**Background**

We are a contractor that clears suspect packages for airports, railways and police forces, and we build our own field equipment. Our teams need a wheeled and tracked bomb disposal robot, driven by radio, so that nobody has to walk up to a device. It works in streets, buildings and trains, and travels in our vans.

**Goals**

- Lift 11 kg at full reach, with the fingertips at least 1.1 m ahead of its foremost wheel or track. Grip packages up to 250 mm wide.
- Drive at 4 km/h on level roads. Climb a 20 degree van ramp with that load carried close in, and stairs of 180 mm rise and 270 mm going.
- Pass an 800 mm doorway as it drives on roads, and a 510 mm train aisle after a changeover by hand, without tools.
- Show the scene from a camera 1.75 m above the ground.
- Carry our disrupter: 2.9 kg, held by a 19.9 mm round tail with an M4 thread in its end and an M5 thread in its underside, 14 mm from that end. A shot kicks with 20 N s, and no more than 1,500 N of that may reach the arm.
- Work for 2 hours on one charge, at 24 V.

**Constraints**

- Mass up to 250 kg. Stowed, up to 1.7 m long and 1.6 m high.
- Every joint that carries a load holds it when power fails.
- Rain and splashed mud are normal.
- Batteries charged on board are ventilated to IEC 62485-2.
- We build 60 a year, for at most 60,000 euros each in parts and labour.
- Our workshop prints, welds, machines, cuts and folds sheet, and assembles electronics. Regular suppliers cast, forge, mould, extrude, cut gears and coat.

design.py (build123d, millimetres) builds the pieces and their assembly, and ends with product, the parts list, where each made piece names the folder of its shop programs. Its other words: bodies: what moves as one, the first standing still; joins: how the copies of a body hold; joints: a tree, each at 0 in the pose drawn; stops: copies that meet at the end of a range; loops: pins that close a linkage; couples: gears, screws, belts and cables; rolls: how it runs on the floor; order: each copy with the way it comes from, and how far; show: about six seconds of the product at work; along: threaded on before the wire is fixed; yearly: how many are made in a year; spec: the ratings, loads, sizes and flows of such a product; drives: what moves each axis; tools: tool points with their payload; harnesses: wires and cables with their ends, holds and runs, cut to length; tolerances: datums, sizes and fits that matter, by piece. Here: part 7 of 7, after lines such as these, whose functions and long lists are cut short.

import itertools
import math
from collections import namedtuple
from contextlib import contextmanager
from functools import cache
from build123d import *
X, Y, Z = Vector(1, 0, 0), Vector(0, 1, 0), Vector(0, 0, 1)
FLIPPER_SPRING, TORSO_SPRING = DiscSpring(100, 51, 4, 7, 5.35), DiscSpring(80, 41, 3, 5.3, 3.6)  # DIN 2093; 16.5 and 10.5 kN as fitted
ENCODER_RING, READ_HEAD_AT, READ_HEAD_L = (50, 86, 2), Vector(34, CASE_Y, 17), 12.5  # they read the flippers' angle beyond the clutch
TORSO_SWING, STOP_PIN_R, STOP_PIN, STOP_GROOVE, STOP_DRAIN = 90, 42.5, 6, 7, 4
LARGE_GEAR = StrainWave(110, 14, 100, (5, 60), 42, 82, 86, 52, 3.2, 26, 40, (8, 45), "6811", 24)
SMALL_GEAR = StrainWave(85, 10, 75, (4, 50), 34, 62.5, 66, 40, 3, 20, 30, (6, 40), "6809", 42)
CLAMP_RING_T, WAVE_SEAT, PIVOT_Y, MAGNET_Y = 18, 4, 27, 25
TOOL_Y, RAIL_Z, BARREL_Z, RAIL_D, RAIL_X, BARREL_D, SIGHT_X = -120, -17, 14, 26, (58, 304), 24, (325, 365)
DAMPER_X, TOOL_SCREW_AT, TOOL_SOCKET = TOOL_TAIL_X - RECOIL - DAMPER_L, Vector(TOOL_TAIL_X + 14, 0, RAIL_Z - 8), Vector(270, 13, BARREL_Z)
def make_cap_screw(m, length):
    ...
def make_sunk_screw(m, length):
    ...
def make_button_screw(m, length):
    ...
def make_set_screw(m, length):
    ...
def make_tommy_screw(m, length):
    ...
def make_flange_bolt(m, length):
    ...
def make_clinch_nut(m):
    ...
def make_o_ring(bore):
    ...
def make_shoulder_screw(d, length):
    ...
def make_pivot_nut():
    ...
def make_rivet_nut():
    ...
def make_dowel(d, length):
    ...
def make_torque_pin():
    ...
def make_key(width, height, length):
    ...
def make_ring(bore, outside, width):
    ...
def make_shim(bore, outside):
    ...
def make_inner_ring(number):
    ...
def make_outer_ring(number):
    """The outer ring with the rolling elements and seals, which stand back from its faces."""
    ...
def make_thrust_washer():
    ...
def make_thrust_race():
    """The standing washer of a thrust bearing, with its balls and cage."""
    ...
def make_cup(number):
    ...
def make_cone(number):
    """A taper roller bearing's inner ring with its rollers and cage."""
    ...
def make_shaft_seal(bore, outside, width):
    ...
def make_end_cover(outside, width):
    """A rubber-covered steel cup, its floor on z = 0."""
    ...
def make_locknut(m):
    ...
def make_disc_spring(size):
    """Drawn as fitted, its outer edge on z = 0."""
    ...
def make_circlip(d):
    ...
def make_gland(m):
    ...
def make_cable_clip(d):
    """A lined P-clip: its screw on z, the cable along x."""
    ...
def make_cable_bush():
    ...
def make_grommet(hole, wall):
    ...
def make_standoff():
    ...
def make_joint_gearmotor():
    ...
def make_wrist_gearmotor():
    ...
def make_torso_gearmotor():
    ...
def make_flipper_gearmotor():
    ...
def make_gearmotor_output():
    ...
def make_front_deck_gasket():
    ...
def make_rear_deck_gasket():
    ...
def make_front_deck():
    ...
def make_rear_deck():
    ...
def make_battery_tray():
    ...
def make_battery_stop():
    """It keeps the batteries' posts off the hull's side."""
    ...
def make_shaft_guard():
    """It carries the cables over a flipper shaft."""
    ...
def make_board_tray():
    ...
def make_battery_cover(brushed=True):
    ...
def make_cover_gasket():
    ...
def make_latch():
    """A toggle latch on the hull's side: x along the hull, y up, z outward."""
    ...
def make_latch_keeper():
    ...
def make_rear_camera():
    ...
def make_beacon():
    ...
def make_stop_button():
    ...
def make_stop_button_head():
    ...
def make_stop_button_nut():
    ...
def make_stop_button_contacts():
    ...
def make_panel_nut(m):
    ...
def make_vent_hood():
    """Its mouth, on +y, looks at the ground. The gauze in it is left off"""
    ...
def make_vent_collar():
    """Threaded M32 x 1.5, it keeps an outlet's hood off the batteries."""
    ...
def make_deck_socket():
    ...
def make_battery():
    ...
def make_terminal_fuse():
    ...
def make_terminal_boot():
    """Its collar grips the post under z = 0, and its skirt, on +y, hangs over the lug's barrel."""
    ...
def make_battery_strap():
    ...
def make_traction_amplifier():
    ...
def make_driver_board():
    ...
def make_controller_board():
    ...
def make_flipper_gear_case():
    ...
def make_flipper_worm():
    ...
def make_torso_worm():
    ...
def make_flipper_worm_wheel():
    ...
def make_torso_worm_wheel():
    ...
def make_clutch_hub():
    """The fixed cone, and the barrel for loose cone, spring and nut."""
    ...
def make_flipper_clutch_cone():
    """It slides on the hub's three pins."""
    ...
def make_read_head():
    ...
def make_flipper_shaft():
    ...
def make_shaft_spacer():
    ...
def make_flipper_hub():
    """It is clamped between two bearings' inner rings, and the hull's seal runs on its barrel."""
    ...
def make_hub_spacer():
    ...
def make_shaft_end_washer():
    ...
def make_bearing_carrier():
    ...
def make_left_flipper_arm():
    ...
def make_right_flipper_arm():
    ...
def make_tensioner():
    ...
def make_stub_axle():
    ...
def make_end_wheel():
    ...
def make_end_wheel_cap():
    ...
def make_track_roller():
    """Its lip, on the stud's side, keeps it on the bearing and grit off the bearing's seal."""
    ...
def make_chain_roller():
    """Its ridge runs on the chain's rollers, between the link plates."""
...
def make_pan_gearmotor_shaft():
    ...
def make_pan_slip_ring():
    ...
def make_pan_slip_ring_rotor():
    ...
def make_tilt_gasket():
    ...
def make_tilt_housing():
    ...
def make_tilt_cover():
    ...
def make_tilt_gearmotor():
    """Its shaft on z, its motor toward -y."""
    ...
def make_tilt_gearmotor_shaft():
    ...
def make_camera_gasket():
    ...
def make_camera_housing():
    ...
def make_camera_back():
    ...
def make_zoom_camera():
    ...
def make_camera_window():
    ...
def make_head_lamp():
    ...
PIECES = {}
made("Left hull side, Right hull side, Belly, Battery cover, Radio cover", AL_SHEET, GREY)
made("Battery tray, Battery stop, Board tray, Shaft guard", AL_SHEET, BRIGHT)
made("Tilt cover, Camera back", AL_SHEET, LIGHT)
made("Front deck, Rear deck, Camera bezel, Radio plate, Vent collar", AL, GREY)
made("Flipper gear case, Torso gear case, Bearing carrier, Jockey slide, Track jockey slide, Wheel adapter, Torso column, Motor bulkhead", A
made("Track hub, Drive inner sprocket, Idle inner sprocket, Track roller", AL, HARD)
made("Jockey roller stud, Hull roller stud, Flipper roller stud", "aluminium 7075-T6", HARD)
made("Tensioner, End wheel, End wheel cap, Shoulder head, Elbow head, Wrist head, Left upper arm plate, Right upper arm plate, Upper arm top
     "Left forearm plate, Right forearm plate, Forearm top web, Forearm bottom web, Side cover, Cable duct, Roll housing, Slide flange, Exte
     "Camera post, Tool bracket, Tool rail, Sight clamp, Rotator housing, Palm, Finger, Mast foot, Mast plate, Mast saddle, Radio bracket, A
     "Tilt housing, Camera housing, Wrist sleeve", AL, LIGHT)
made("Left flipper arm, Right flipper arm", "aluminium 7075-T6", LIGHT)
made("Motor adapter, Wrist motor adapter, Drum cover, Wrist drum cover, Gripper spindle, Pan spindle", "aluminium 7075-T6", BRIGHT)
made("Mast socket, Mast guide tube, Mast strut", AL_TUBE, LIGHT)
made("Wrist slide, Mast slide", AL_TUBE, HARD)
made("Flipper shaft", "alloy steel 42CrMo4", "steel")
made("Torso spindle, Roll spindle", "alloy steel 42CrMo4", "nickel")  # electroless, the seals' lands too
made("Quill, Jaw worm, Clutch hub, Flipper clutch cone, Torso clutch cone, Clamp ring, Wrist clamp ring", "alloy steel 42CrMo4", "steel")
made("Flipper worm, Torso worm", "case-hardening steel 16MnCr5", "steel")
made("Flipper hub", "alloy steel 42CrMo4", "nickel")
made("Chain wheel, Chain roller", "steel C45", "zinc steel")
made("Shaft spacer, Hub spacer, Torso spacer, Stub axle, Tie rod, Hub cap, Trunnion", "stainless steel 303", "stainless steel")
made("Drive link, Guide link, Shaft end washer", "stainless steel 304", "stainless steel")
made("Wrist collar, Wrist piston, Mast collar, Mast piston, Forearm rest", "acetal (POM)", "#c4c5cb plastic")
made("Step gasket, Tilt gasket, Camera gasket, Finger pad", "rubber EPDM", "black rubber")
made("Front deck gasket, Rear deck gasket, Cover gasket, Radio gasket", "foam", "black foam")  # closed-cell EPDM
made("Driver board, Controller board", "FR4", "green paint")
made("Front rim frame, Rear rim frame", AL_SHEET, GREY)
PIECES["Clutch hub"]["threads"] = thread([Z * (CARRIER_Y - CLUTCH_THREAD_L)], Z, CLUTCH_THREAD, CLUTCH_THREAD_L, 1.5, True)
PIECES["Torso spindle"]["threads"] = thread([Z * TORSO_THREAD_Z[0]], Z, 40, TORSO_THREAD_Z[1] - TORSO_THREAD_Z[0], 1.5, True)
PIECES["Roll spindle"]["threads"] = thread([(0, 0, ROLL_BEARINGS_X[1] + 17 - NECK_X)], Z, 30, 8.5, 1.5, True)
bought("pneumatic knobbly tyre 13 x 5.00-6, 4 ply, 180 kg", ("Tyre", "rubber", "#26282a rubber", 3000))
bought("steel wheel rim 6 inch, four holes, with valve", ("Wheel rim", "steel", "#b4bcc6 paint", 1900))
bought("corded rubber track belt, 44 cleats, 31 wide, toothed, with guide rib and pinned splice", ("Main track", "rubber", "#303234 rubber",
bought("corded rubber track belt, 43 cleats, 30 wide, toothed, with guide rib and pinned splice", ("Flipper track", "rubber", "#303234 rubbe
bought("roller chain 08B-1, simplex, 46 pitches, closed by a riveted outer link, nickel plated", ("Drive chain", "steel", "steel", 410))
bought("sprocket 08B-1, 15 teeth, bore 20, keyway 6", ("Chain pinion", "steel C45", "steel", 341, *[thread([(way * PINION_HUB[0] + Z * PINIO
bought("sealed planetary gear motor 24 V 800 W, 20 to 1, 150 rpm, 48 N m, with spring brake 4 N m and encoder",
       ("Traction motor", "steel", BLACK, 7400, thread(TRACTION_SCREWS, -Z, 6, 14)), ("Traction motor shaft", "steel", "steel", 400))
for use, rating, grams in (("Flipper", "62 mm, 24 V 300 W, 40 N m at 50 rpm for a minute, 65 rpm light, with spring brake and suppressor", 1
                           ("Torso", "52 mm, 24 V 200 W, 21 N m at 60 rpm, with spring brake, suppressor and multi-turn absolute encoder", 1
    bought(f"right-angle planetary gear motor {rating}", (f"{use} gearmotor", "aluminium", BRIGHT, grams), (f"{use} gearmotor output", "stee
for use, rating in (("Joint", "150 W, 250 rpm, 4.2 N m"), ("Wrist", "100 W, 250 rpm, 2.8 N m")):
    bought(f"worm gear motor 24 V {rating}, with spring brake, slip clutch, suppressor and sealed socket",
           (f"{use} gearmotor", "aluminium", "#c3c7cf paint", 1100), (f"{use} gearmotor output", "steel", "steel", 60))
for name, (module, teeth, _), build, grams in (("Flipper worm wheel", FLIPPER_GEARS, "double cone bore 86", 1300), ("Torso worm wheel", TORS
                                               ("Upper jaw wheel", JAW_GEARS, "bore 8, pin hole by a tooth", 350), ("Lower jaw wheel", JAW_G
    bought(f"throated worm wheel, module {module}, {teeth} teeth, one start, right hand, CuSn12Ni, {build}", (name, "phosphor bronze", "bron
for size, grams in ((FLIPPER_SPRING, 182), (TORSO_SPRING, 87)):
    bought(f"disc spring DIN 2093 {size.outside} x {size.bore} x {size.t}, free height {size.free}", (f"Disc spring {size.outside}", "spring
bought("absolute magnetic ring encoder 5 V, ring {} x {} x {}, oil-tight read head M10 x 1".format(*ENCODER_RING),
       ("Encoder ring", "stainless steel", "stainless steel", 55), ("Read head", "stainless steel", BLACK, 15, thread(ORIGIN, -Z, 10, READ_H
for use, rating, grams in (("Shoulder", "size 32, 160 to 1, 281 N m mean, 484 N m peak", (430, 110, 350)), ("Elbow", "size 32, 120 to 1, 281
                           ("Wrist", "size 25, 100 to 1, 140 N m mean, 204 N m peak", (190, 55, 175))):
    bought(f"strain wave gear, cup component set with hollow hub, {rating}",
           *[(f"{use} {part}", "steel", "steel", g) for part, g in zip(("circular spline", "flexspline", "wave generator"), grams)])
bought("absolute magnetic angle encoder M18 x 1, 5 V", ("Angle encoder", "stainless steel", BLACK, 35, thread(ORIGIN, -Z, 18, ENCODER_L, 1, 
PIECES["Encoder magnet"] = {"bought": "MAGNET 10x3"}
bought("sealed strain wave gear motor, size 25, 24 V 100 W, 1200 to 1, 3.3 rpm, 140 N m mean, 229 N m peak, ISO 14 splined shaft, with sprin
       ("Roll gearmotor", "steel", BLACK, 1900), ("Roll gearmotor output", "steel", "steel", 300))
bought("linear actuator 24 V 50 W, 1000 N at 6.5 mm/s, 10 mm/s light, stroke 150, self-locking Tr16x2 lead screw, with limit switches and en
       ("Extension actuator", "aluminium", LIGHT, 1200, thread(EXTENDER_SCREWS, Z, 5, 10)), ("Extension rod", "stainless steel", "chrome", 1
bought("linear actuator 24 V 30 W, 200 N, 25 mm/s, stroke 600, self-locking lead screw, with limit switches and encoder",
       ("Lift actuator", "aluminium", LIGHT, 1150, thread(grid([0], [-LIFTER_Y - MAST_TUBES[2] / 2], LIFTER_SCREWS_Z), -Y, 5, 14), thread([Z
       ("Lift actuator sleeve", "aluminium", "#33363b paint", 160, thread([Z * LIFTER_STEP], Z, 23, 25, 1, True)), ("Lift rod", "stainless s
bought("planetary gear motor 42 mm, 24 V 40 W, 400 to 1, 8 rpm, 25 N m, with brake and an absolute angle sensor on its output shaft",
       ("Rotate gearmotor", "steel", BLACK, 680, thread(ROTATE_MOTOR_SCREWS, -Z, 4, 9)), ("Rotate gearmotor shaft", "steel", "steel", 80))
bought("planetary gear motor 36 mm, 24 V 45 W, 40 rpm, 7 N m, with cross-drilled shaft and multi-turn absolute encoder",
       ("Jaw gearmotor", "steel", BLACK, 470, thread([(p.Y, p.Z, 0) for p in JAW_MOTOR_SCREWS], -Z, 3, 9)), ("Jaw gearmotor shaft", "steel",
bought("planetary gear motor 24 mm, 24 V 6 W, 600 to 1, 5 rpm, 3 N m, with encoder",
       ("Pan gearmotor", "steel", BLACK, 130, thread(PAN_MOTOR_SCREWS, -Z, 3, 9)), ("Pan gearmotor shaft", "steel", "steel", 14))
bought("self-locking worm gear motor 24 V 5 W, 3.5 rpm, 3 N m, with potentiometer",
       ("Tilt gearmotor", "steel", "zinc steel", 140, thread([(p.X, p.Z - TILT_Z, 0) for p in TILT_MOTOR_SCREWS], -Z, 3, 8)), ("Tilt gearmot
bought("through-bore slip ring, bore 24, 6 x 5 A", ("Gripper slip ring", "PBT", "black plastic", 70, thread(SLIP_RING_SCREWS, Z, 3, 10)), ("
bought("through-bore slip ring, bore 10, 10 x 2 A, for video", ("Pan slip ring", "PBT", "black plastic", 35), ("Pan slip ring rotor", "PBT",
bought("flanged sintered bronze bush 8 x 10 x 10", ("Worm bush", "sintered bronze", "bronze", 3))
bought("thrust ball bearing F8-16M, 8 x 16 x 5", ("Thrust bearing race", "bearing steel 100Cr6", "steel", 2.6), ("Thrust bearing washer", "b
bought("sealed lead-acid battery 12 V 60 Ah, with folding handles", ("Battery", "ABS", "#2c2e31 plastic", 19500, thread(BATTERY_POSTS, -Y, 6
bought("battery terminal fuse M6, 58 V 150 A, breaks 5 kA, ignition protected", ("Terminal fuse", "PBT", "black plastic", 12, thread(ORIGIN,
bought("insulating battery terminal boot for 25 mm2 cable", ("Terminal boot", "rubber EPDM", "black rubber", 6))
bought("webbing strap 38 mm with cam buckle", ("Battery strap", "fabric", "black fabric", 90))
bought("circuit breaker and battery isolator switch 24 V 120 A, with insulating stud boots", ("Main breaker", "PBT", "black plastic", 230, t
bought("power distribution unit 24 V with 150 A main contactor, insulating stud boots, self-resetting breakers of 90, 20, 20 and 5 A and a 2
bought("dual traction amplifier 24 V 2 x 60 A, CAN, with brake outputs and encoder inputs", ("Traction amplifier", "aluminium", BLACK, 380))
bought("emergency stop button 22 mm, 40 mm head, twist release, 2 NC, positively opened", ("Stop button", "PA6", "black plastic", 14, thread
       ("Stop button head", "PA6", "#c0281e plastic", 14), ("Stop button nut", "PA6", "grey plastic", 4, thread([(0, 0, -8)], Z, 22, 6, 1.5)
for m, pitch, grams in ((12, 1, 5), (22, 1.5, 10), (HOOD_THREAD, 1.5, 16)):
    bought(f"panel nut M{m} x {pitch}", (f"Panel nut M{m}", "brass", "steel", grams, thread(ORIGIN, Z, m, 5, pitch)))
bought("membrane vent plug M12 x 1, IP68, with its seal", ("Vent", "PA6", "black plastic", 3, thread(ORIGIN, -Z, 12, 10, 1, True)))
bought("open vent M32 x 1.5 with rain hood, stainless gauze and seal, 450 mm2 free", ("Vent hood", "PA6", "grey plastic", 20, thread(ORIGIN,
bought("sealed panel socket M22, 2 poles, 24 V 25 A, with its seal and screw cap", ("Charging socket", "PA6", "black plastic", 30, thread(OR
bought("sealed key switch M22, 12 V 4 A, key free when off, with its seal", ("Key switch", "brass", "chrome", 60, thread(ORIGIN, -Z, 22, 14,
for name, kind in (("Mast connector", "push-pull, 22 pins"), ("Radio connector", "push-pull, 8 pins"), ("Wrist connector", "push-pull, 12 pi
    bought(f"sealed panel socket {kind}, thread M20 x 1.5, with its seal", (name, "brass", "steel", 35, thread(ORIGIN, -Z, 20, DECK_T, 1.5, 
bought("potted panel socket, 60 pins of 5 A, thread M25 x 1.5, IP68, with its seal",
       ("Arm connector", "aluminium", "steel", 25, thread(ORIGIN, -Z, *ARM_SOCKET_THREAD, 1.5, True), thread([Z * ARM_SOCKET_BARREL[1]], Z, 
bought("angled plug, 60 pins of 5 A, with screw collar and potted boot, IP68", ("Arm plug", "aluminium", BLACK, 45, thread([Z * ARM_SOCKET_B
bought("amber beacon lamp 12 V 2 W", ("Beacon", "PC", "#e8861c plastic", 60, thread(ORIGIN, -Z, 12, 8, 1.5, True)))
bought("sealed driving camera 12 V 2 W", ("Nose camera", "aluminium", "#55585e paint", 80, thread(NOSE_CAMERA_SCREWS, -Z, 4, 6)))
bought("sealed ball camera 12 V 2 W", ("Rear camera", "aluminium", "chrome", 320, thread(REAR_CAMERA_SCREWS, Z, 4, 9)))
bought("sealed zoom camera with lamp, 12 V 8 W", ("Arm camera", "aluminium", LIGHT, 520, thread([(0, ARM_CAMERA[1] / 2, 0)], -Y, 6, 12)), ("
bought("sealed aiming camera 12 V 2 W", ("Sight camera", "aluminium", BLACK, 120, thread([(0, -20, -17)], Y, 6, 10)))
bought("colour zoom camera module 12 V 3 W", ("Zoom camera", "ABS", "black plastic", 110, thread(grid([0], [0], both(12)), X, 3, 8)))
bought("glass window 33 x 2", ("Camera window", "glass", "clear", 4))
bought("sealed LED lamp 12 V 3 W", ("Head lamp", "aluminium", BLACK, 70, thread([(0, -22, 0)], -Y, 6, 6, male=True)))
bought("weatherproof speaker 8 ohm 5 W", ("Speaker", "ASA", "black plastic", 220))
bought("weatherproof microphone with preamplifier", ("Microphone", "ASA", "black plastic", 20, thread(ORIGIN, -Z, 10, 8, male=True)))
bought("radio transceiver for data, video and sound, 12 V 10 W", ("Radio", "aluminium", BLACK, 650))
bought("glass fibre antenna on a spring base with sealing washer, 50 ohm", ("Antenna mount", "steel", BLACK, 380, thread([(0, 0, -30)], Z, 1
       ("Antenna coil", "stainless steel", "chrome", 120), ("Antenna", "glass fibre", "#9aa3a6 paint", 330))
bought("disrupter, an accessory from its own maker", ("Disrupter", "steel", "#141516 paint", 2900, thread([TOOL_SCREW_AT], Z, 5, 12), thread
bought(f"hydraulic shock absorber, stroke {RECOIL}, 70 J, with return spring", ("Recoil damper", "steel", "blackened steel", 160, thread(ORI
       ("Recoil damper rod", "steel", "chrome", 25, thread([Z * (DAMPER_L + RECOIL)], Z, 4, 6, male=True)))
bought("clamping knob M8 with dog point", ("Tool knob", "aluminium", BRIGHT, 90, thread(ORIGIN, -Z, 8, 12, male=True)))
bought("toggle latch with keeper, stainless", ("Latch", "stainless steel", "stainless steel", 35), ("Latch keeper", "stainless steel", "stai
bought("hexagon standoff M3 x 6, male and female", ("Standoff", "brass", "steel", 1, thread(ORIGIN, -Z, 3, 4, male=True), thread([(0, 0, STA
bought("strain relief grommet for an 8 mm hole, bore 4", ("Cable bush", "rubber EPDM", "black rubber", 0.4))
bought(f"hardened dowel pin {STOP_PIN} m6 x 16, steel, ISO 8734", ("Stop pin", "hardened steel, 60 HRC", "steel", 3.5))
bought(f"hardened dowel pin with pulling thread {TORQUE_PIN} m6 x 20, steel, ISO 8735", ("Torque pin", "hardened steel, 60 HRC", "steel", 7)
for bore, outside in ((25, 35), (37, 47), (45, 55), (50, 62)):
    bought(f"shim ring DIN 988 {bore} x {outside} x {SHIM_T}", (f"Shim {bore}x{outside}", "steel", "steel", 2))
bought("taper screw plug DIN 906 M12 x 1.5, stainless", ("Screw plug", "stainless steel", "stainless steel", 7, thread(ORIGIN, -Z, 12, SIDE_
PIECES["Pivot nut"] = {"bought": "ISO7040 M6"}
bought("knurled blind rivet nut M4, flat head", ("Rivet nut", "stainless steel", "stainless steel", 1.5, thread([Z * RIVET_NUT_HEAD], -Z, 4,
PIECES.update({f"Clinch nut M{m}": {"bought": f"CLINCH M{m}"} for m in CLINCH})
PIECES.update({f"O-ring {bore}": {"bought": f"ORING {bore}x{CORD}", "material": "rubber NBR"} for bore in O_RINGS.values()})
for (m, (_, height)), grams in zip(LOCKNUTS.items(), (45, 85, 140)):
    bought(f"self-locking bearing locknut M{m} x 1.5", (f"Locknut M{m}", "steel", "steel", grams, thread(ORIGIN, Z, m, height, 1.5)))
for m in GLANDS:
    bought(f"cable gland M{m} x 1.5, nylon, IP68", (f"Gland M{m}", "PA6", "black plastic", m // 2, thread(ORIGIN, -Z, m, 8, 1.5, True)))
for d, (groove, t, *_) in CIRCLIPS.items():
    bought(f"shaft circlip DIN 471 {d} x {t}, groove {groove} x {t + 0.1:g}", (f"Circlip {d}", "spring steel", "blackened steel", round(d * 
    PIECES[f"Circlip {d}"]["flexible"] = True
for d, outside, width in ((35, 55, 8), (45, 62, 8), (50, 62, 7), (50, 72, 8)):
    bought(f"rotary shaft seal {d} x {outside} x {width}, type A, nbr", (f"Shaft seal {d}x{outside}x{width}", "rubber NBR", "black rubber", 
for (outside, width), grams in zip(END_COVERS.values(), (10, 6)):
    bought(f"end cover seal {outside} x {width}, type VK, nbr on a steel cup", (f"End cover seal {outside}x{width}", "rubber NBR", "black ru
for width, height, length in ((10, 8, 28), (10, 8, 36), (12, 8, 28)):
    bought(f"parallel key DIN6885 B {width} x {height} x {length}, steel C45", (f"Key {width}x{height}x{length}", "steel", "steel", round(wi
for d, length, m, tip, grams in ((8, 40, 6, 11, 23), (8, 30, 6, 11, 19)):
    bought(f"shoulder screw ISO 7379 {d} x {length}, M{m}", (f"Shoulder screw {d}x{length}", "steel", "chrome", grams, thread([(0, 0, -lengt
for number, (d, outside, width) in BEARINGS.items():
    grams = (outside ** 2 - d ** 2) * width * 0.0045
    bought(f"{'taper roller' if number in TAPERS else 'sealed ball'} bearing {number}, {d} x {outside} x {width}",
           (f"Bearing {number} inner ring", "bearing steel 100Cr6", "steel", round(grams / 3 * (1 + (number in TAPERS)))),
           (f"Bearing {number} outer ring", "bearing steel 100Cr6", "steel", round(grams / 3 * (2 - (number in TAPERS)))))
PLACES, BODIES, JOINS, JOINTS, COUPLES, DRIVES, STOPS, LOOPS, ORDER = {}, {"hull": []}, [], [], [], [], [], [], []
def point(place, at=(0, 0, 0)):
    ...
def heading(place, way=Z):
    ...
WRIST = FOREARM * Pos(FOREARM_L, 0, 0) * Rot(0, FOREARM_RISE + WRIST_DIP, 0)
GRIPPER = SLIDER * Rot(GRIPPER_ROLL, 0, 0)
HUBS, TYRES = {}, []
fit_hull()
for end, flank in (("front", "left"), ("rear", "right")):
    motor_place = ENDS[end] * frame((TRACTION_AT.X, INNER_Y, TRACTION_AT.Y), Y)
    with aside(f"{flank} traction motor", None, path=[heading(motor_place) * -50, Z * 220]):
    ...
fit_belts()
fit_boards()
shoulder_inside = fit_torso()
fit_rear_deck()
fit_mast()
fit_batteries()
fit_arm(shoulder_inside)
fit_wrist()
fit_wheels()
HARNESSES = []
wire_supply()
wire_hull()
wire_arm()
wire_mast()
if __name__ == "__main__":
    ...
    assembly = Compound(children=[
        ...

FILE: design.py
        *[place * make_traction_motor_shaft() for place in PLACES["Traction motor shaft"]],  # Traction motor shaft
        *[place * make_o_ring(48) for place in PLACES["O-ring 48"]],  # O-ring 48
        *[place * make_sunk_screw(6, 20) for place in PLACES["Sunk screw M6x20"]],  # Sunk screw M6x20
        *[place * make_flipper_gear_case() for place in PLACES["Flipper gear case"]],  # Flipper gear case
        *[place * make_shaft_seal(45, 62, 8) for place in PLACES["Shaft seal 45x62x8"]],  # Shaft seal 45x62x8
        *[place * make_cone("30204") for place in PLACES["Bearing 30204 inner ring"]],  # Bearing 30204 inner ring
        *[place * make_cup("30204") for place in PLACES["Bearing 30204 outer ring"]],  # Bearing 30204 outer ring
        *[place * make_read_head() for place in PLACES["Read head"]],  # Read head
        *[place * make_clutch_hub() for place in PLACES["Clutch hub"]],  # Clutch hub
        *[place * make_torque_pin() for place in PLACES["Torque pin"]],  # Torque pin
        *[place * make_ring(*ENCODER_RING) for place in PLACES["Encoder ring"]],  # Encoder ring
        *[place * make_flipper_worm_wheel() for place in PLACES["Flipper worm wheel"]],  # Flipper worm wheel
        *[place * make_flipper_clutch_cone() for place in PLACES["Flipper clutch cone"]],  # Flipper clutch cone
        *[place * make_disc_spring(FLIPPER_SPRING) for place in PLACES["Disc spring 100"]],  # Disc spring 100
        *[place * make_locknut(50) for place in PLACES["Locknut M50"]],  # Locknut M50
        *[place * make_flipper_worm() for place in PLACES["Flipper worm"]],  # Flipper worm
        *[place * make_end_cover(37, 5) for place in PLACES["End cover seal 37x5"]],  # End cover seal 37x5
        *[place * make_shim(37, 47) for place in PLACES["Shim 37x47"]],  # Shim 37x47
        *[place * make_flipper_gearmotor() for place in PLACES["Flipper gearmotor"]],  # Flipper gearmotor
        *[place * make_gearmotor_output() for place in PLACES["Flipper gearmotor output"]],  # Flipper gearmotor output
        *[place * make_cap_screw(6, 50) for place in PLACES["Steel cap screw M6x50"]],  # Steel cap screw M6x50
        *[place * make_sunk_screw(8, 20) for place in PLACES["Sunk screw M8x20"]],  # Sunk screw M8x20
        *[place * make_flipper_shaft() for place in PLACES["Flipper shaft"]],  # Flipper shaft
        *[place * make_key(10, 8, 36) for place in PLACES["Key 10x8x36"]],  # Key 10x8x36
        *[place * make_shaft_spacer() for place in PLACES["Shaft spacer"]],  # Shaft spacer
        *[place * make_bearing_carrier() for place in PLACES["Bearing carrier"]],  # Bearing carrier
        *[place * make_shim(50, 62) for place in PLACES["Shim 50x62"]],  # Shim 50x62
        *[place * make_inner_ring("6007") for place in PLACES["Bearing 6007 inner ring"]],  # Bearing 6007 inner ring
        *[place * make_outer_ring("6007") for place in PLACES["Bearing 6007 outer ring"]],  # Bearing 6007 outer ring
        *[place * make_sunk_screw(5, 12) for place in PLACES["Sunk screw M5x12"]],  # Sunk screw M5x12
        *[place * make_key(10, 8, 28) for place in PLACES["Key 10x8x28"]],  # Key 10x8x28
        *[place * make_shaft_seal(50, 62, 7) for place in PLACES["Shaft seal 50x62x7"]],  # Shaft seal 50x62x7
        *[place * make_flipper_hub() for place in PLACES["Flipper hub"]],  # Flipper hub
        *[place * make_left_flipper_arm() for place in PLACES["Left flipper arm"]],  # Left flipper arm
        *[place * make_sunk_screw(6, 12) for place in PLACES["Sunk screw M6x12"]],  # Sunk screw M6x12
        *[place * make_dowel(8, 14) for place in PLACES["Dowel 8x14"]],  # Dowel 8x14
        *[place * make_right_flipper_arm() for place in PLACES["Right flipper arm"]],  # Right flipper arm
        *[place * make_shaft_guard() for place in PLACES["Shaft guard"]],  # Shaft guard
        *[place * make_button_screw(5, 12) for place in PLACES["Button screw M5x12"]],  # Button screw M5x12
        *[place * make_tie_rod() for place in PLACES["Tie rod"]],  # Tie rod
        *[place * make_button_screw(8, 30) for place in PLACES["Button screw M8x30"]],  # Button screw M8x30
        *[place * make_chain_pinion() for place in PLACES["Chain pinion"]],  # Chain pinion
        *[place * make_set_screw(6, 10) for place in PLACES["Set screw M6x10"]],  # Set screw M6x10
        *[place * make_track_hub() for place in PLACES["Track hub"]],  # Track hub
        *[place * make_hub_spacer() for place in PLACES["Hub spacer"]],  # Hub spacer
        *[place * make_chain_wheel() for place in PLACES["Chain wheel"]],  # Chain wheel
        *[place * make_drive_inner_sprocket() for place in PLACES["Drive inner sprocket"]],  # Drive inner sprocket
        *[place * make_sunk_screw(6, 30) for place in PLACES["Sunk screw M6x30"]],  # Sunk screw M6x30
        *[place * make_shaft_end_washer() for place in PLACES["Shaft end washer"]],  # Shaft end washer
        *[place * make_sunk_screw(10, 25) for place in PLACES["Sunk screw M10x25"]],  # Sunk screw M10x25
        *[place * make_hub_cap() for place in PLACES["Hub cap"]],  # Hub cap
        *[place * make_sunk_screw(6, 16) for place in PLACES["Sunk screw M6x16"]],  # Sunk screw M6x16
        *[place * make_drive_chain() for place in PLACES["Drive chain"]],  # Drive chain
        *[place * make_tensioner() for place in PLACES["Tensioner"]],  # Tensioner
        *[place * make_button_screw(10, 25) for place in PLACES["Button screw M10x25"]],  # Button screw M10x25
        *[place * make_end_wheel() for place in PLACES["End wheel"]],  # End wheel
        *[place * make_inner_ring("6004") for place in PLACES["Bearing 6004 inner ring"]],  # Bearing 6004 inner ring
        *[place * make_outer_ring("6004") for place in PLACES["Bearing 6004 outer ring"]],  # Bearing 6004 outer ring
        *[place * make_stub_axle() for place in PLACES["Stub axle"]],  # Stub axle
        *[place * make_circlip(20) for place in PLACES["Circlip 20"]],  # Circlip 20
        *[place * make_end_wheel_cap() for place in PLACES["End wheel cap"]],  # End wheel cap
        *[place * make_sunk_screw(10, 30) for place in PLACES["Sunk screw M10x30"]],  # Sunk screw M10x30
        *[place * make_flipper_roller_stud() for place in PLACES["Flipper roller stud"]],  # Flipper roller stud
        *[place * make_track_roller() for place in PLACES["Track roller"]],  # Track roller
        *[place * make_inner_ring("3003") for place in PLACES["Bearing 3003 inner ring"]],  # Bearing 3003 inner ring
        *[place * make_outer_ring("3003") for place in PLACES["Bearing 3003 outer ring"]],  # Bearing 3003 outer ring
        *[place * make_flange_bolt(10, 70) for place in PLACES["Flange bolt M10x70"]],  # Flange bolt M10x70
        *[place * make_idle_inner_sprocket() for place in PLACES["Idle inner sprocket"]],  # Idle inner sprocket
        *[place * make_hull_roller_stud() for place in PLACES["Hull roller stud"]],  # Hull roller stud
        *[place * make_flange_bolt(10, 50) for place in PLACES["Flange bolt M10x50"]],  # Flange bolt M10x50
        *[place * make_jockey_slide() for place in PLACES["Jockey slide"]],  # Jockey slide
        *[place * make_flange_bolt(8, 20) for place in PLACES["Flange bolt M8x20"]],  # Flange bolt M8x20
        *[place * make_jockey_roller_stud() for place in PLACES["Jockey roller stud"]],  # Jockey roller stud
        *[place * make_chain_roller() for place in PLACES["Chain roller"]],  # Chain roller
        *[place * make_flange_bolt(10, 40) for place in PLACES["Flange bolt M10x40"]],  # Flange bolt M10x40
        *[place * make_track_jockey_slide() for place in PLACES["Track jockey slide"]],  # Track jockey slide
        *[place * make_main_track() for place in PLACES["Main track"]],  # Main track
        *[place * make_flipper_track() for place in PLACES["Flipper track"]],  # Flipper track
        PLACES["Board tray"][0] * make_board_tray(),  # Board tray-1
        *[place * make_clinch_nut(5) for place in PLACES["Clinch nut M5"]],  # Clinch nut M5
        *[place * make_clinch_nut(4) for place in PLACES["Clinch nut M4"]],  # Clinch nut M4
        *[place * make_standoff() for place in PLACES["Standoff"]],  # Standoff
        *[place * make_driver_board() for place in PLACES["Driver board"]],  # Driver board
        PLACES["Controller board"][0] * make_controller_board(),  # Controller board-1
        *[place * make_cap_screw(3, 6) for place in PLACES["Cap screw M3x6"]],  # Cap screw M3x6
        PLACES["Traction amplifier"][0] * make_traction_amplifier(),  # Traction amplifier-1
        *[place * make_button_screw(4, 8) for place in PLACES["Button screw M4x8"]],  # Button screw M4x8
        *[place * make_button_screw(5, 16) for place in PLACES["Sealing screw M5x16"]],  # Sealing screw M5x16
        PLACES["Torso column"][0] * make_torso_column(),  # Torso column-1
        PLACES["O-ring 98"][0] * make_o_ring(98),  # O-ring 98-1
        PLACES["Front deck"][0] * make_front_deck(),  # Front deck-1
        PLACES["Front deck gasket"][0] * make_front_deck_gasket(),  # Front deck gasket-1
        *[place * make_cone("32008") for place in PLACES["Bearing 32008 inner ring"]],  # Bearing 32008 inner ring
        *[place * make_cup("32008") for place in PLACES["Bearing 32008 outer ring"]],  # Bearing 32008 outer ring
        PLACES["Shaft seal 50x72x8"][0] * make_shaft_seal(50, 72, 8),  # Shaft seal 50x72x8-1
        PLACES["Shoulder head"][0] * make_shoulder_head(),  # Shoulder head-1
        *[place * make_inner_ring("6811") for place in PLACES["Bearing 6811 inner ring"]],  # Bearing 6811 inner ring
        *[place * make_outer_ring("6811") for place in PLACES["Bearing 6811 outer ring"]],  # Bearing 6811 outer ring
        *[place * make_clamp_ring() for place in PLACES["Clamp ring"]],  # Clamp ring
        *[place * make_inner_ring("6803") for place in PLACES["Bearing 6803 inner ring"]],  # Bearing 6803 inner ring
        *[place * make_outer_ring("6803") for place in PLACES["Bearing 6803 outer ring"]],  # Bearing 6803 outer ring
        PLACES["Shoulder flexspline"][0] * make_flexspline(LARGE_GEAR),  # Shoulder flexspline-1
        PLACES["Shoulder wave generator"][0] * make_wave_generator(LARGE_GEAR),  # Shoulder wave generator-1
        PLACES["Shoulder circular spline"][0] * make_circular_spline(LARGE_GEAR),  # Shoulder circular spline-1
        *[place * make_drum_cover() for place in PLACES["Drum cover"]],  # Drum cover
        *[place * make_encoder_magnet() for place in PLACES["Encoder magnet"]],  # Encoder magnet
        *[place * make_shim(45, 55) for place in PLACES["Shim 45x55"]],  # Shim 45x55
        *[place * make_inner_ring("6907") for place in PLACES["Bearing 6907 inner ring"]],  # Bearing 6907 inner ring
        *[place * make_outer_ring("6907") for place in PLACES["Bearing 6907 outer ring"]],  # Bearing 6907 outer ring
        *[place * make_cap_screw(5, 60) for place in PLACES["Steel cap screw M5x60"]],  # Steel cap screw M5x60
        PLACES["Arm connector"][0] * make_arm_connector(),  # Arm connector-1
        PLACES["Torso spindle"][0] * make_torso_spindle(),  # Torso spindle-1
        *[place * make_sunk_screw(8, 25) for place in PLACES["Sunk screw M8x25"]],  # Sunk screw M8x25
        PLACES["Stop pin"][0] * make_dowel(STOP_PIN, 16),  # Stop pin-1
        PLACES["Torso spacer"][0] * make_torso_spacer(),  # Torso spacer-1
        *[place * make_key(12, 8, 28) for place in PLACES["Key 12x8x28"]],  # Key 12x8x28
        *[place * make_torso_clutch_cone() for place in PLACES["Torso clutch cone"]],  # Torso clutch cone
        PLACES["Torso worm wheel"][0] * make_torso_worm_wheel(),  # Torso worm wheel-1
        PLACES["Disc spring 80"][0] * make_disc_spring(TORSO_SPRING),  # Disc spring 80-1
        PLACES["Locknut M40"][0] * make_locknut(40),  # Locknut M40-1
        PLACES["Torso gear case"][0] * make_torso_gear_case(),  # Torso gear case-1
        *[place * make_cone("30202") for place in PLACES["Bearing 30202 inner ring"]],  # Bearing 30202 inner ring
        *[place * make_cup("30202") for place in PLACES["Bearing 30202 outer ring"]],  # Bearing 30202 outer ring
        *[place * make_cap_screw(5, 70) for place in PLACES["Cap screw M5x70"]],  # Cap screw M5x70
        PLACES["Torso worm"][0] * make_torso_worm(),  # Torso worm-1
        PLACES["End cover seal 28x4"][0] * make_end_cover(28, 4),  # End cover seal 28x4-1
        PLACES["Shim 25x35"][0] * make_shim(25, 35),  # Shim 25x35-1
        PLACES["Torso gearmotor"][0] * make_torso_gearmotor(),  # Torso gearmotor-1
        PLACES["Torso gearmotor output"][0] * make_gearmotor_output(),  # Torso gearmotor output-1
        *[place * make_cap_screw(5, 50) for place in PLACES["Steel cap screw M5x50"]],  # Steel cap screw M5x50
        PLACES["Gland M20"][0] * make_gland(20),  # Gland M20-1
        PLACES["Beacon"][0] * make_beacon(),  # Beacon-1
        *[place * make_cap_screw(5, 20) for place in PLACES["Cap screw M5x20"]],  # Cap screw M5x20
        PLACES["Rear deck"][0] * make_rear_deck(),  # Rear deck-1
        PLACES["Rear deck gasket"][0] * make_rear_deck_gasket(),  # Rear deck gasket-1
        PLACES["Stop button"][0] * make_stop_button(),  # Stop button-1
        PLACES["Stop button head"][0] * make_stop_button_head(),  # Stop button head-1
        PLACES["Stop button nut"][0] * make_stop_button_nut(),  # Stop button nut-1
        PLACES["Stop button contacts"][0] * make_stop_button_contacts(),  # Stop button contacts-1
        PLACES["Rear camera"][0] * make_rear_camera(),  # Rear camera-1
        PLACES["Mast connector"][0] * make_deck_socket(),  # Mast connector-1
        PLACES["Radio connector"][0] * make_deck_socket(),  # Radio connector-1
        PLACES["Mast foot"][0] * make_mast_foot(),  # Mast foot-1
        PLACES["Mast guide tube"][0] * make_mast_guide_tube(),  # Mast guide tube-1
        PLACES["Mast socket"][0] * make_mast_socket(),  # Mast socket-1
        *[place * make_cap_screw(8, 20) for place in PLACES["Cap screw M8x20"]],  # Cap screw M8x20
        PLACES["Mast slide"][0] * make_mast_slide(),  # Mast slide-1
        PLACES["Mast plate"][0] * make_mast_plate(),  # Mast plate-1
        PLACES["Pan gearmotor"][0] * make_pan_gearmotor(),  # Pan gearmotor-1
        PLACES["Pan gearmotor shaft"][0] * make_pan_gearmotor_shaft(),  # Pan gearmotor shaft-1
        *[place * make_sunk_screw(3, 12) for place in PLACES["Sunk screw M3x12"]],  # Sunk screw M3x12
        PLACES["Mast collar"][0] * make_mast_collar(),  # Mast collar-1
        PLACES["Mast piston"][0] * make_mast_piston(),  # Mast piston-1
        PLACES["Dowel 5x32"][0] * make_dowel(5, 32),  # Dowel 5x32-1
        *[place * make_button_screw(4, 6) for place in PLACES["Button screw M4x6"]],  # Button screw M4x6
        PLACES["Rivet nut"][0] * make_rivet_nut(),  # Rivet nut-1
        *[place * make_cable_clip(6) for place in PLACES["Cable clip 6"]],  # Cable clip 6
        PLACES["Button screw M4x12"][0] * make_button_screw(4, 12),  # Button screw M4x12-1
        PLACES["Mast saddle"][0] * make_mast_saddle(),  # Mast saddle-1
        PLACES["Lift actuator"][0] * make_lift_actuator(),  # Lift actuator-1
        PLACES["Lift actuator sleeve"][0] * make_lift_actuator_sleeve(),  # Lift actuator sleeve-1
        PLACES["Lift rod"][0] * make_lift_rod(),  # Lift rod-1
        PLACES["Cap screw M8x70"][0] * make_cap_screw(8, 70),  # Cap screw M8x70-1
        PLACES["Speaker"][0] * make_speaker(),  # Speaker-1
        *[place * make_button_screw(4, 10) for place in PLACES["Button screw M4x10"]],  # Button screw M4x10
        *[place * make_cap_screw(5, 16) for place in PLACES["Cap screw M5x16"]],  # Cap screw M5x16
        PLACES["Radio bracket"][0] * make_radio_bracket(),  # Radio bracket-1
        PLACES["Radio plate"][0] * make_radio_plate(),  # Radio plate-1
        *[place * make_cap_screw(6, 100) for place in PLACES["Cap screw M6x100"]],  # Cap screw M6x100
        PLACES["Mast strut"][0] * make_mast_strut(),  # Mast strut-1
        PLACES["Radio"][0] * make_radio(),  # Radio-1
        *[place * make_gland(12) for place in PLACES["Gland M12"]],  # Gland M12
        PLACES["Radio gasket"][0] * make_radio_gasket(),  # Radio gasket-1
        PLACES["Radio cover"][0] * make_radio_cover(),  # Radio cover-1
        *[place * make_antenna_base() for place in PLACES["Antenna base"]],  # Antenna base
        *[place * make_antenna_mount() for place in PLACES["Antenna mount"]],  # Antenna mount
        *[place * make_antenna_coil() for place in PLACES["Antenna coil"]],  # Antenna coil
        *[place * make_antenna() for place in PLACES["Antenna"]],  # Antenna
        PLACES["Pan housing"][0] * make_pan_housing(),  # Pan housing-1
        *[place * make_inner_ring("6805") for place in PLACES["Bearing 6805 inner ring"]],  # Bearing 6805 inner ring
        *[place * make_outer_ring("6805") for place in PLACES["Bearing 6805 outer ring"]],  # Bearing 6805 outer ring
        PLACES["Tilt housing"][0] * make_tilt_housing(),  # Tilt housing-1
        *[place * make_cable_bush() for place in PLACES["Cable bush"]],  # Cable bush
        PLACES["Grommet 8x10"][0] * make_grommet(8, 10),  # Grommet 8x10-1
        PLACES["Pan spindle"][0] * make_pan_spindle(),  # Pan spindle-1
        *[place * make_sunk_screw(3, 10) for place in PLACES["Sunk screw M3x10"]],  # Sunk screw M3x10
        PLACES["Tilt gearmotor"][0] * make_tilt_gearmotor(),  # Tilt gearmotor-1

        PLACES["Tilt gearmotor shaft"][0] * make_tilt_gearmotor_shaft(),  # Tilt gearmotor shaft-1
        PLACES["Circlip 25"][0] * make_circlip(25),  # Circlip 25-1
        PLACES["Pan slip ring"][0] * make_pan_slip_ring(),  # Pan slip ring-1
        PLACES["Pan slip ring rotor"][0] * make_pan_slip_ring_rotor(),  # Pan slip ring rotor-1
        PLACES["Set screw M4x6"][0] * make_set_screw(4, 6),  # Set screw M4x6-1
        *[place * make_cap_screw(4, 16) for place in PLACES["Cap screw M4x16"]],  # Cap screw M4x16
        PLACES["Camera housing"][0] * make_camera_housing(),  # Camera housing-1
        PLACES["Camera window"][0] * make_camera_window(),  # Camera window-1
        PLACES["Camera gasket"][0] * make_camera_gasket(),  # Camera gasket-1
        PLACES["Camera back"][0] * make_camera_back(),  # Camera back-1
        PLACES["Zoom camera"][0] * make_zoom_camera(),  # Zoom camera-1
        *[place * make_button_screw(3, 8) for place in PLACES["Button screw M3x8"]],  # Button screw M3x8
        PLACES["Set screw M4x12"][0] * make_set_screw(4, 12),  # Set screw M4x12-1
        PLACES["Head lamp"][0] * make_head_lamp(),  # Head lamp-1
        PLACES["Tilt gasket"][0] * make_tilt_gasket(),  # Tilt gasket-1
        PLACES["Tilt cover"][0] * make_tilt_cover(),  # Tilt cover-1
        PLACES["Battery tray"][0] * make_battery_tray(),  # Battery tray-1
        PLACES["Battery stop"][0] * make_battery_stop(),  # Battery stop-1
        *[place * make_battery() for place in PLACES["Battery"]],  # Battery
        PLACES["Battery strap"][0] * make_battery_strap(),  # Battery strap-1
        *[place * make_terminal_fuse() for place in PLACES["Terminal fuse"]],  # Terminal fuse
        *[place * make_terminal_boot() for place in PLACES["Terminal boot"]],  # Terminal boot
        PLACES["Battery cover"][0] * make_battery_cover(),  # Battery cover-1
        *[place * make_vent_collar() for place in PLACES["Vent collar"]],  # Vent collar
        PLACES["Cover gasket"][0] * make_cover_gasket(),  # Cover gasket-1
        *[place * make_vent_hood() for place in PLACES["Vent hood"]],  # Vent hood
        *[place * make_panel_nut(32) for place in PLACES["Panel nut M32"]],  # Panel nut M32
        *[place * make_latch_keeper() for place in PLACES["Latch keeper"]],  # Latch keeper
        *[place * make_latch() for place in PLACES["Latch"]],  # Latch
        PLACES["Left upper arm plate"][0] * make_left_upper_arm_plate(),  # Left upper arm plate-1
        PLACES["Upper arm top web"][0] * make_upper_arm_top_web(),  # Upper arm top web-1
        PLACES["Upper arm bottom web"][0] * make_upper_arm_bottom_web(),  # Upper arm bottom web-1
        PLACES["Right upper arm plate"][0] * make_right_upper_arm_plate(),  # Right upper arm plate-1
        PLACES["Side cover"][0] * make_side_cover(),  # Side cover-1
        *[place * make_cap_screw(4, 35) for place in PLACES["Cap screw M4x35"]],  # Cap screw M4x35
        PLACES["Microphone"][0] * make_microphone(),  # Microphone-1
        PLACES["Cable duct"][0] * make_cable_duct(),  # Cable duct-1
        *[place * make_cap_screw(4, 30) for place in PLACES["Cap screw M4x30"]],  # Cap screw M4x30
        PLACES["Cable clip 10"][0] * make_cable_clip(10),  # Cable clip 10-1
        *[place * make_cable_clip(9) for place in PLACES["Cable clip 9"]],  # Cable clip 9
        *[place * make_grommet(14, 10) for place in PLACES["Grommet 14x10"]],  # Grommet 14x10
        *[place * make_motor_adapter() for place in PLACES["Motor adapter"]],  # Motor adapter
        *[place * make_cap_screw(6, 16) for place in PLACES["Cap screw M6x16"]],  # Cap screw M6x16
        *[place * make_cap_screw(8, 45) for place in PLACES["Steel cap screw M8x45"]],  # Steel cap screw M8x45
        *[place * make_trunnion() for place in PLACES["Trunnion"]],  # Trunnion
        *[place * make_sunk_screw(5, 16) for place in PLACES["Sunk screw M5x16"]],  # Sunk screw M5x16
        *[place * make_angle_encoder() for place in PLACES["Angle encoder"]],  # Angle encoder
        *[place * make_quill() for place in PLACES["Quill"]],  # Quill
        *[place * make_joint_gearmotor() for place in PLACES["Joint gearmotor"]],  # Joint gearmotor
        *[place * make_gearmotor_output() for place in PLACES["Joint gearmotor output"]],  # Joint gearmotor output
        *[place * make_cap_screw(5, 45) for place in PLACES["Cap screw M5x45"]],  # Cap screw M5x45
        PLACES["Arm plug"][0] * make_arm_plug(),  # Arm plug-1
        PLACES["Elbow head"][0] * make_elbow_head(),  # Elbow head-1
        PLACES["Elbow flexspline"][0] * make_flexspline(LARGE_GEAR),  # Elbow flexspline-1
        PLACES["Elbow wave generator"][0] * make_wave_generator(LARGE_GEAR),  # Elbow wave generator-1
        PLACES["Elbow circular spline"][0] * make_circular_spline(LARGE_GEAR),  # Elbow circular spline-1
        PLACES["Roll spindle"][0] * make_roll_spindle(),  # Roll spindle-1
        PLACES["Roll housing"][0] * make_roll_housing(),  # Roll housing-1
        *[place * make_cone("32006") for place in PLACES["Bearing 32006 inner ring"]],  # Bearing 32006 inner ring
        *[place * make_cup("32006") for place in PLACES["Bearing 32006 outer ring"]],  # Bearing 32006 outer ring
        PLACES["Shaft seal 35x55x8"][0] * make_shaft_seal(35, 55, 8),  # Shaft seal 35x55x8-1
        PLACES["Locknut M30"][0] * make_locknut(30),  # Locknut M30-1
        *[place * make_dowel(5, 16) for place in PLACES["Dowel 5x16"]],  # Dowel 5x16
        PLACES["Roll gearmotor"][0] * make_roll_gearmotor(),  # Roll gearmotor-1
        PLACES["Roll gearmotor output"][0] * make_roll_gearmotor_output(),  # Roll gearmotor output-1
        *[place * make_cap_screw(5, 55) for place in PLACES["Steel cap screw M5x55"]],  # Steel cap screw M5x55
        PLACES["Left forearm plate"][0] * make_left_forearm_plate(),  # Left forearm plate-1
        PLACES["Forearm top web"][0] * make_forearm_top_web(),  # Forearm top web-1
        PLACES["Forearm bottom web"][0] * make_forearm_bottom_web(),  # Forearm bottom web-1
        PLACES["Right forearm plate"][0] * make_right_forearm_plate(),  # Right forearm plate-1
        *[place * make_cable_clip(8) for place in PLACES["Cable clip 8"]],  # Cable clip 8
        PLACES["Forearm rest"][0] * make_forearm_rest(),  # Forearm rest-1
        *[place * make_cap_screw(4, 12) for place in PLACES["Cap screw M4x12"]],  # Cap screw M4x12
        PLACES["Wrist head"][0] * make_wrist_head(),  # Wrist head-1
        *[place * make_inner_ring("6809") for place in PLACES["Bearing 6809 inner ring"]],  # Bearing 6809 inner ring
        *[place * make_outer_ring("6809") for place in PLACES["Bearing 6809 outer ring"]],  # Bearing 6809 outer ring
        PLACES["Wrist clamp ring"][0] * make_wrist_clamp_ring(),  # Wrist clamp ring-1
        PLACES["Wrist flexspline"][0] * make_flexspline(SMALL_GEAR),  # Wrist flexspline-1
        PLACES["Wrist wave generator"][0] * make_wave_generator(SMALL_GEAR),  # Wrist wave generator-1
        PLACES["Wrist circular spline"][0] * make_circular_spline(SMALL_GEAR),  # Wrist circular spline-1
        PLACES["Wrist drum cover"][0] * make_wrist_drum_cover(),  # Wrist drum cover-1
        *[place * make_cap_screw(4, 50) for place in PLACES["Steel cap screw M4x50"]],  # Steel cap screw M4x50
        PLACES["Wrist sleeve"][0] * make_wrist_sleeve(),  # Wrist sleeve-1
        PLACES["Extender mount"][0] * make_extender_mount(),  # Extender mount-1
        *[place * make_cap_screw(6, 35) for place in PLACES["Cap screw M6x35"]],  # Cap screw M6x35
        PLACES["Tool bracket"][0] * make_tool_bracket(),  # Tool bracket-1
        PLACES["Wrist slide"][0] * make_wrist_slide(),  # Wrist slide-1
        PLACES["Slide flange"][0] * make_slide_flange(),  # Slide flange-1
        PLACES["Rotator housing"][0] * make_rotator_housing(),  # Rotator housing-1
        PLACES["Palm"][0] * make_palm(),  # Palm-1
        PLACES["Worm bush"][0] * make_worm_bush(),  # Worm bush-1
        PLACES["Jaw gearmotor"][0] * make_jaw_gearmotor(),  # Jaw gearmotor-1
        PLACES["Jaw gearmotor shaft"][0] * make_jaw_gearmotor_shaft(),  # Jaw gearmotor shaft-1
        *[place * make_thrust_race() for place in PLACES["Thrust bearing race"]],  # Thrust bearing race
        *[place * make_thrust_washer() for place in PLACES["Thrust bearing washer"]],  # Thrust bearing washer
        PLACES["Jaw worm"][0] * make_jaw_worm(),  # Jaw worm-1
        PLACES["Dowel 3x14"][0] * make_dowel(3, 14),  # Dowel 3x14-1
        *[place * make_cap_screw(3, 20) for place in PLACES["Cap screw M3x20"]],  # Cap screw M3x20
        PLACES["Gripper spindle"][0] * make_gripper_spindle(),  # Gripper spindle-1
        *[place * make_sunk_screw(4, 12) for place in PLACES["Sunk screw M4x12"]],  # Sunk screw M4x12
        PLACES["Upper jaw wheel"][0] * make_upper_jaw_wheel(),  # Upper jaw wheel-1
        *[place * make_drive_link() for place in PLACES["Drive link"]],  # Drive link
        *[place * make_dowel(6, 28) for place in PLACES["Dowel 6x28"]],  # Dowel 6x28
        *[place * make_guide_link() for place in PLACES["Guide link"]],  # Guide link
        *[place * make_finger() for place in PLACES["Finger"]],  # Finger
        *[place * make_finger_pad() for place in PLACES["Finger pad"]],  # Finger pad
        *[place * make_shoulder_screw(8, 40) for place in PLACES["Shoulder screw 8x40"]],  # Shoulder screw 8x40
        *[place * make_pivot_nut() for place in PLACES["Pivot nut"]],  # Pivot nut
        *[place * make_shoulder_screw(8, 30) for place in PLACES["Shoulder screw 8x30"]],  # Shoulder screw 8x30
        PLACES["Lower jaw wheel"][0] * make_lower_jaw_wheel(),  # Lower jaw wheel-1
        PLACES["Circlip 45"][0] * make_circlip(45),  # Circlip 45-1
        PLACES["Motor bulkhead"][0] * make_motor_bulkhead(),  # Motor bulkhead-1
        PLACES["Rotate gearmotor"][0] * make_rotate_gearmotor(),  # Rotate gearmotor-1
        PLACES["Rotate gearmotor shaft"][0] * make_rotate_gearmotor_shaft(),  # Rotate gearmotor shaft-1
        *[place * make_sunk_screw(4, 20) for place in PLACES["Sunk screw M4x20"]],  # Sunk screw M4x20
        PLACES["Gripper slip ring"][0] * make_gripper_slip_ring(),  # Gripper slip ring-1
        PLACES["Gripper slip ring rotor"][0] * make_gripper_slip_ring_rotor(),  # Gripper slip ring rotor-1
        *[place * make_sunk_screw(4, 10) for place in PLACES["Sunk screw M4x10"]],  # Sunk screw M4x10
        PLACES["Wrist collar"][0] * make_wrist_collar(),  # Wrist collar-1
        PLACES["Wrist piston"][0] * make_wrist_piston(),  # Wrist piston-1
        PLACES["Dowel 5x55"][0] * make_dowel(5, 55),  # Dowel 5x55-1
        PLACES["Extension actuator"][0] * make_extension_actuator(),  # Extension actuator-1
        PLACES["Extension rod"][0] * make_extension_rod(),  # Extension rod-1
        PLACES["Button screw M8x20"][0] * make_button_screw(8, 20),  # Button screw M8x20-1
        PLACES["Junction box"][0] * make_junction_box(),  # Junction box-1
        PLACES["Wrist connector"][0] * make_deck_socket(),  # Wrist connector-1
        PLACES["Camera post"][0] * make_camera_post(),  # Camera post-1
        PLACES["Arm camera"][0] * make_arm_camera(),  # Arm camera-1
        PLACES["Arm lamp"][0] * make_arm_lamp(),  # Arm lamp-1
        PLACES["Wrist motor adapter"][0] * make_wrist_motor_adapter(),  # Wrist motor adapter-1
        *[place * make_cap_screw(6, 40) for place in PLACES["Steel cap screw M6x40"]],  # Steel cap screw M6x40
        PLACES["Wrist gearmotor"][0] * make_wrist_gearmotor(),  # Wrist gearmotor-1
        PLACES["Wrist gearmotor output"][0] * make_gearmotor_output(),  # Wrist gearmotor output-1
        PLACES["Tool rail"][0] * make_tool_rail(),  # Tool rail-1
        PLACES["Tool knob"][0] * make_tool_knob(),  # Tool knob-1
        PLACES["Disrupter"][0] * make_disrupter(),  # Disrupter-1
        PLACES["Recoil damper"][0] * make_recoil_damper(),  # Recoil damper-1
        PLACES["Recoil damper rod"][0] * make_recoil_damper_rod(),  # Recoil damper rod-1
        PLACES["Sunk screw M5x50"][0] * make_sunk_screw(5, 50),  # Sunk screw M5x50-1
        PLACES["Cap screw M5x10"][0] * make_cap_screw(5, 10),  # Cap screw M5x10-1
        PLACES["Sight clamp"][0] * make_sight_clamp(),  # Sight clamp-1
        PLACES["Sight camera"][0] * make_sight_camera(),  # Sight camera-1
        *[place * make_set_screw(5, 8) for place in PLACES["Set screw M5x8"]],  # Set screw M5x8
        *[place * make_wheel_adapter() for place in PLACES["Wheel adapter"]],  # Wheel adapter
        *[place * make_dowel(10, 20) for place in PLACES["Dowel 10x20"]],  # Dowel 10x20
        *[place * make_wheel_rim() for place in PLACES["Wheel rim"]],  # Wheel rim
        *[place * make_button_screw(8, 16) for place in PLACES["Button screw M8x16"]],  # Button screw M8x16
        *[place * make_tyre() for place in PLACES["Tyre"]],  # Tyre
        *[place * make_tommy_screw(12, 90) for place in PLACES["Tommy screw M12x90"]],  # Tommy screw M12x90
    ])

product = {
    "name": "Wheeled and tracked bomb disposal robot",
    "yearly": 60,
    "pieces": PIECES,
    "bodies": BODIES,
    "joins": JOINS,
    "joints": JOINTS,  # latches, switches, tensioners, tool rail and the arm camera's dip are drawn as set, without a joint
    "stops": STOPS,
    "loops": LOOPS,
    "couples": COUPLES,
    "drives": DRIVES,
    "tools": [{"on": "Finger-1", "at": point(GRIPPER, (745, 3, 0)), "payload_kg": 11}],  # at full reach
    "rolls": {"along": [1, 0, 0], "wheels": TYRES},
    "harnesses": HARNESSES,
    "order": ORDER,
    "tolerances": {**{head: {"features": [{"at": [0, PIVOT_Y, 0], "d": LARGE_GEAR.ring, "size": "H8"}]} for head in ("Shoulder head", "Elbow head")},
                   "Drum cover": {"features": [{"at": [LARGE_GEAR.ring / 2, 0, -PIVOT_Y], "size": "h7"}]},
                   "together": [["Flipper hub", "Left flipper arm"], ["Flipper hub", "Right flipper arm"], ["Extender mount", "Wrist sleeve"], ["Torso gear case", "Front deck"],
                                ["Motor adapter", "Right upper arm plate"], ["Wrist motor adapter", "Right forearm plate"]]},  # screwed up, then reamed for their pins
    "spec": {"grams": 220000, "volts": 24, "watts": 600, "run_hours": 2, "use": "vehicle, outdoor",  # the watts are an estimate of the mean draw in hard driving
             "loads": [{"on": "Tool rail-1", "newtons": 1500, "way": heading(WRIST, -X), "at": point(WRIST, (DAMPER_X, TOOL_Y, RAIL_Z))}]},  # the damped recoil
    "show": [
        {"move": {"roll": 500, "front flippers": 45, "rear flippers": 45, "pan": 90, "gripper": 190}, "seconds": 1.5},
        {"move": {"shoulder": 130, "elbow": 55, "wrist pitch": 55, "upper jaw": 70, "mast": 400, "tilt": -30, "front flippers": 0}, "seconds": 2},
        {"move": {"extension": 140, "upper jaw": 25}, "seconds": 1},
        {"move": {"shoulder": 80, "torso": -45, "wrist roll": 45, "pan": 45, "tilt": 0, "roll": 200}, "seconds": 2},
    ],
}
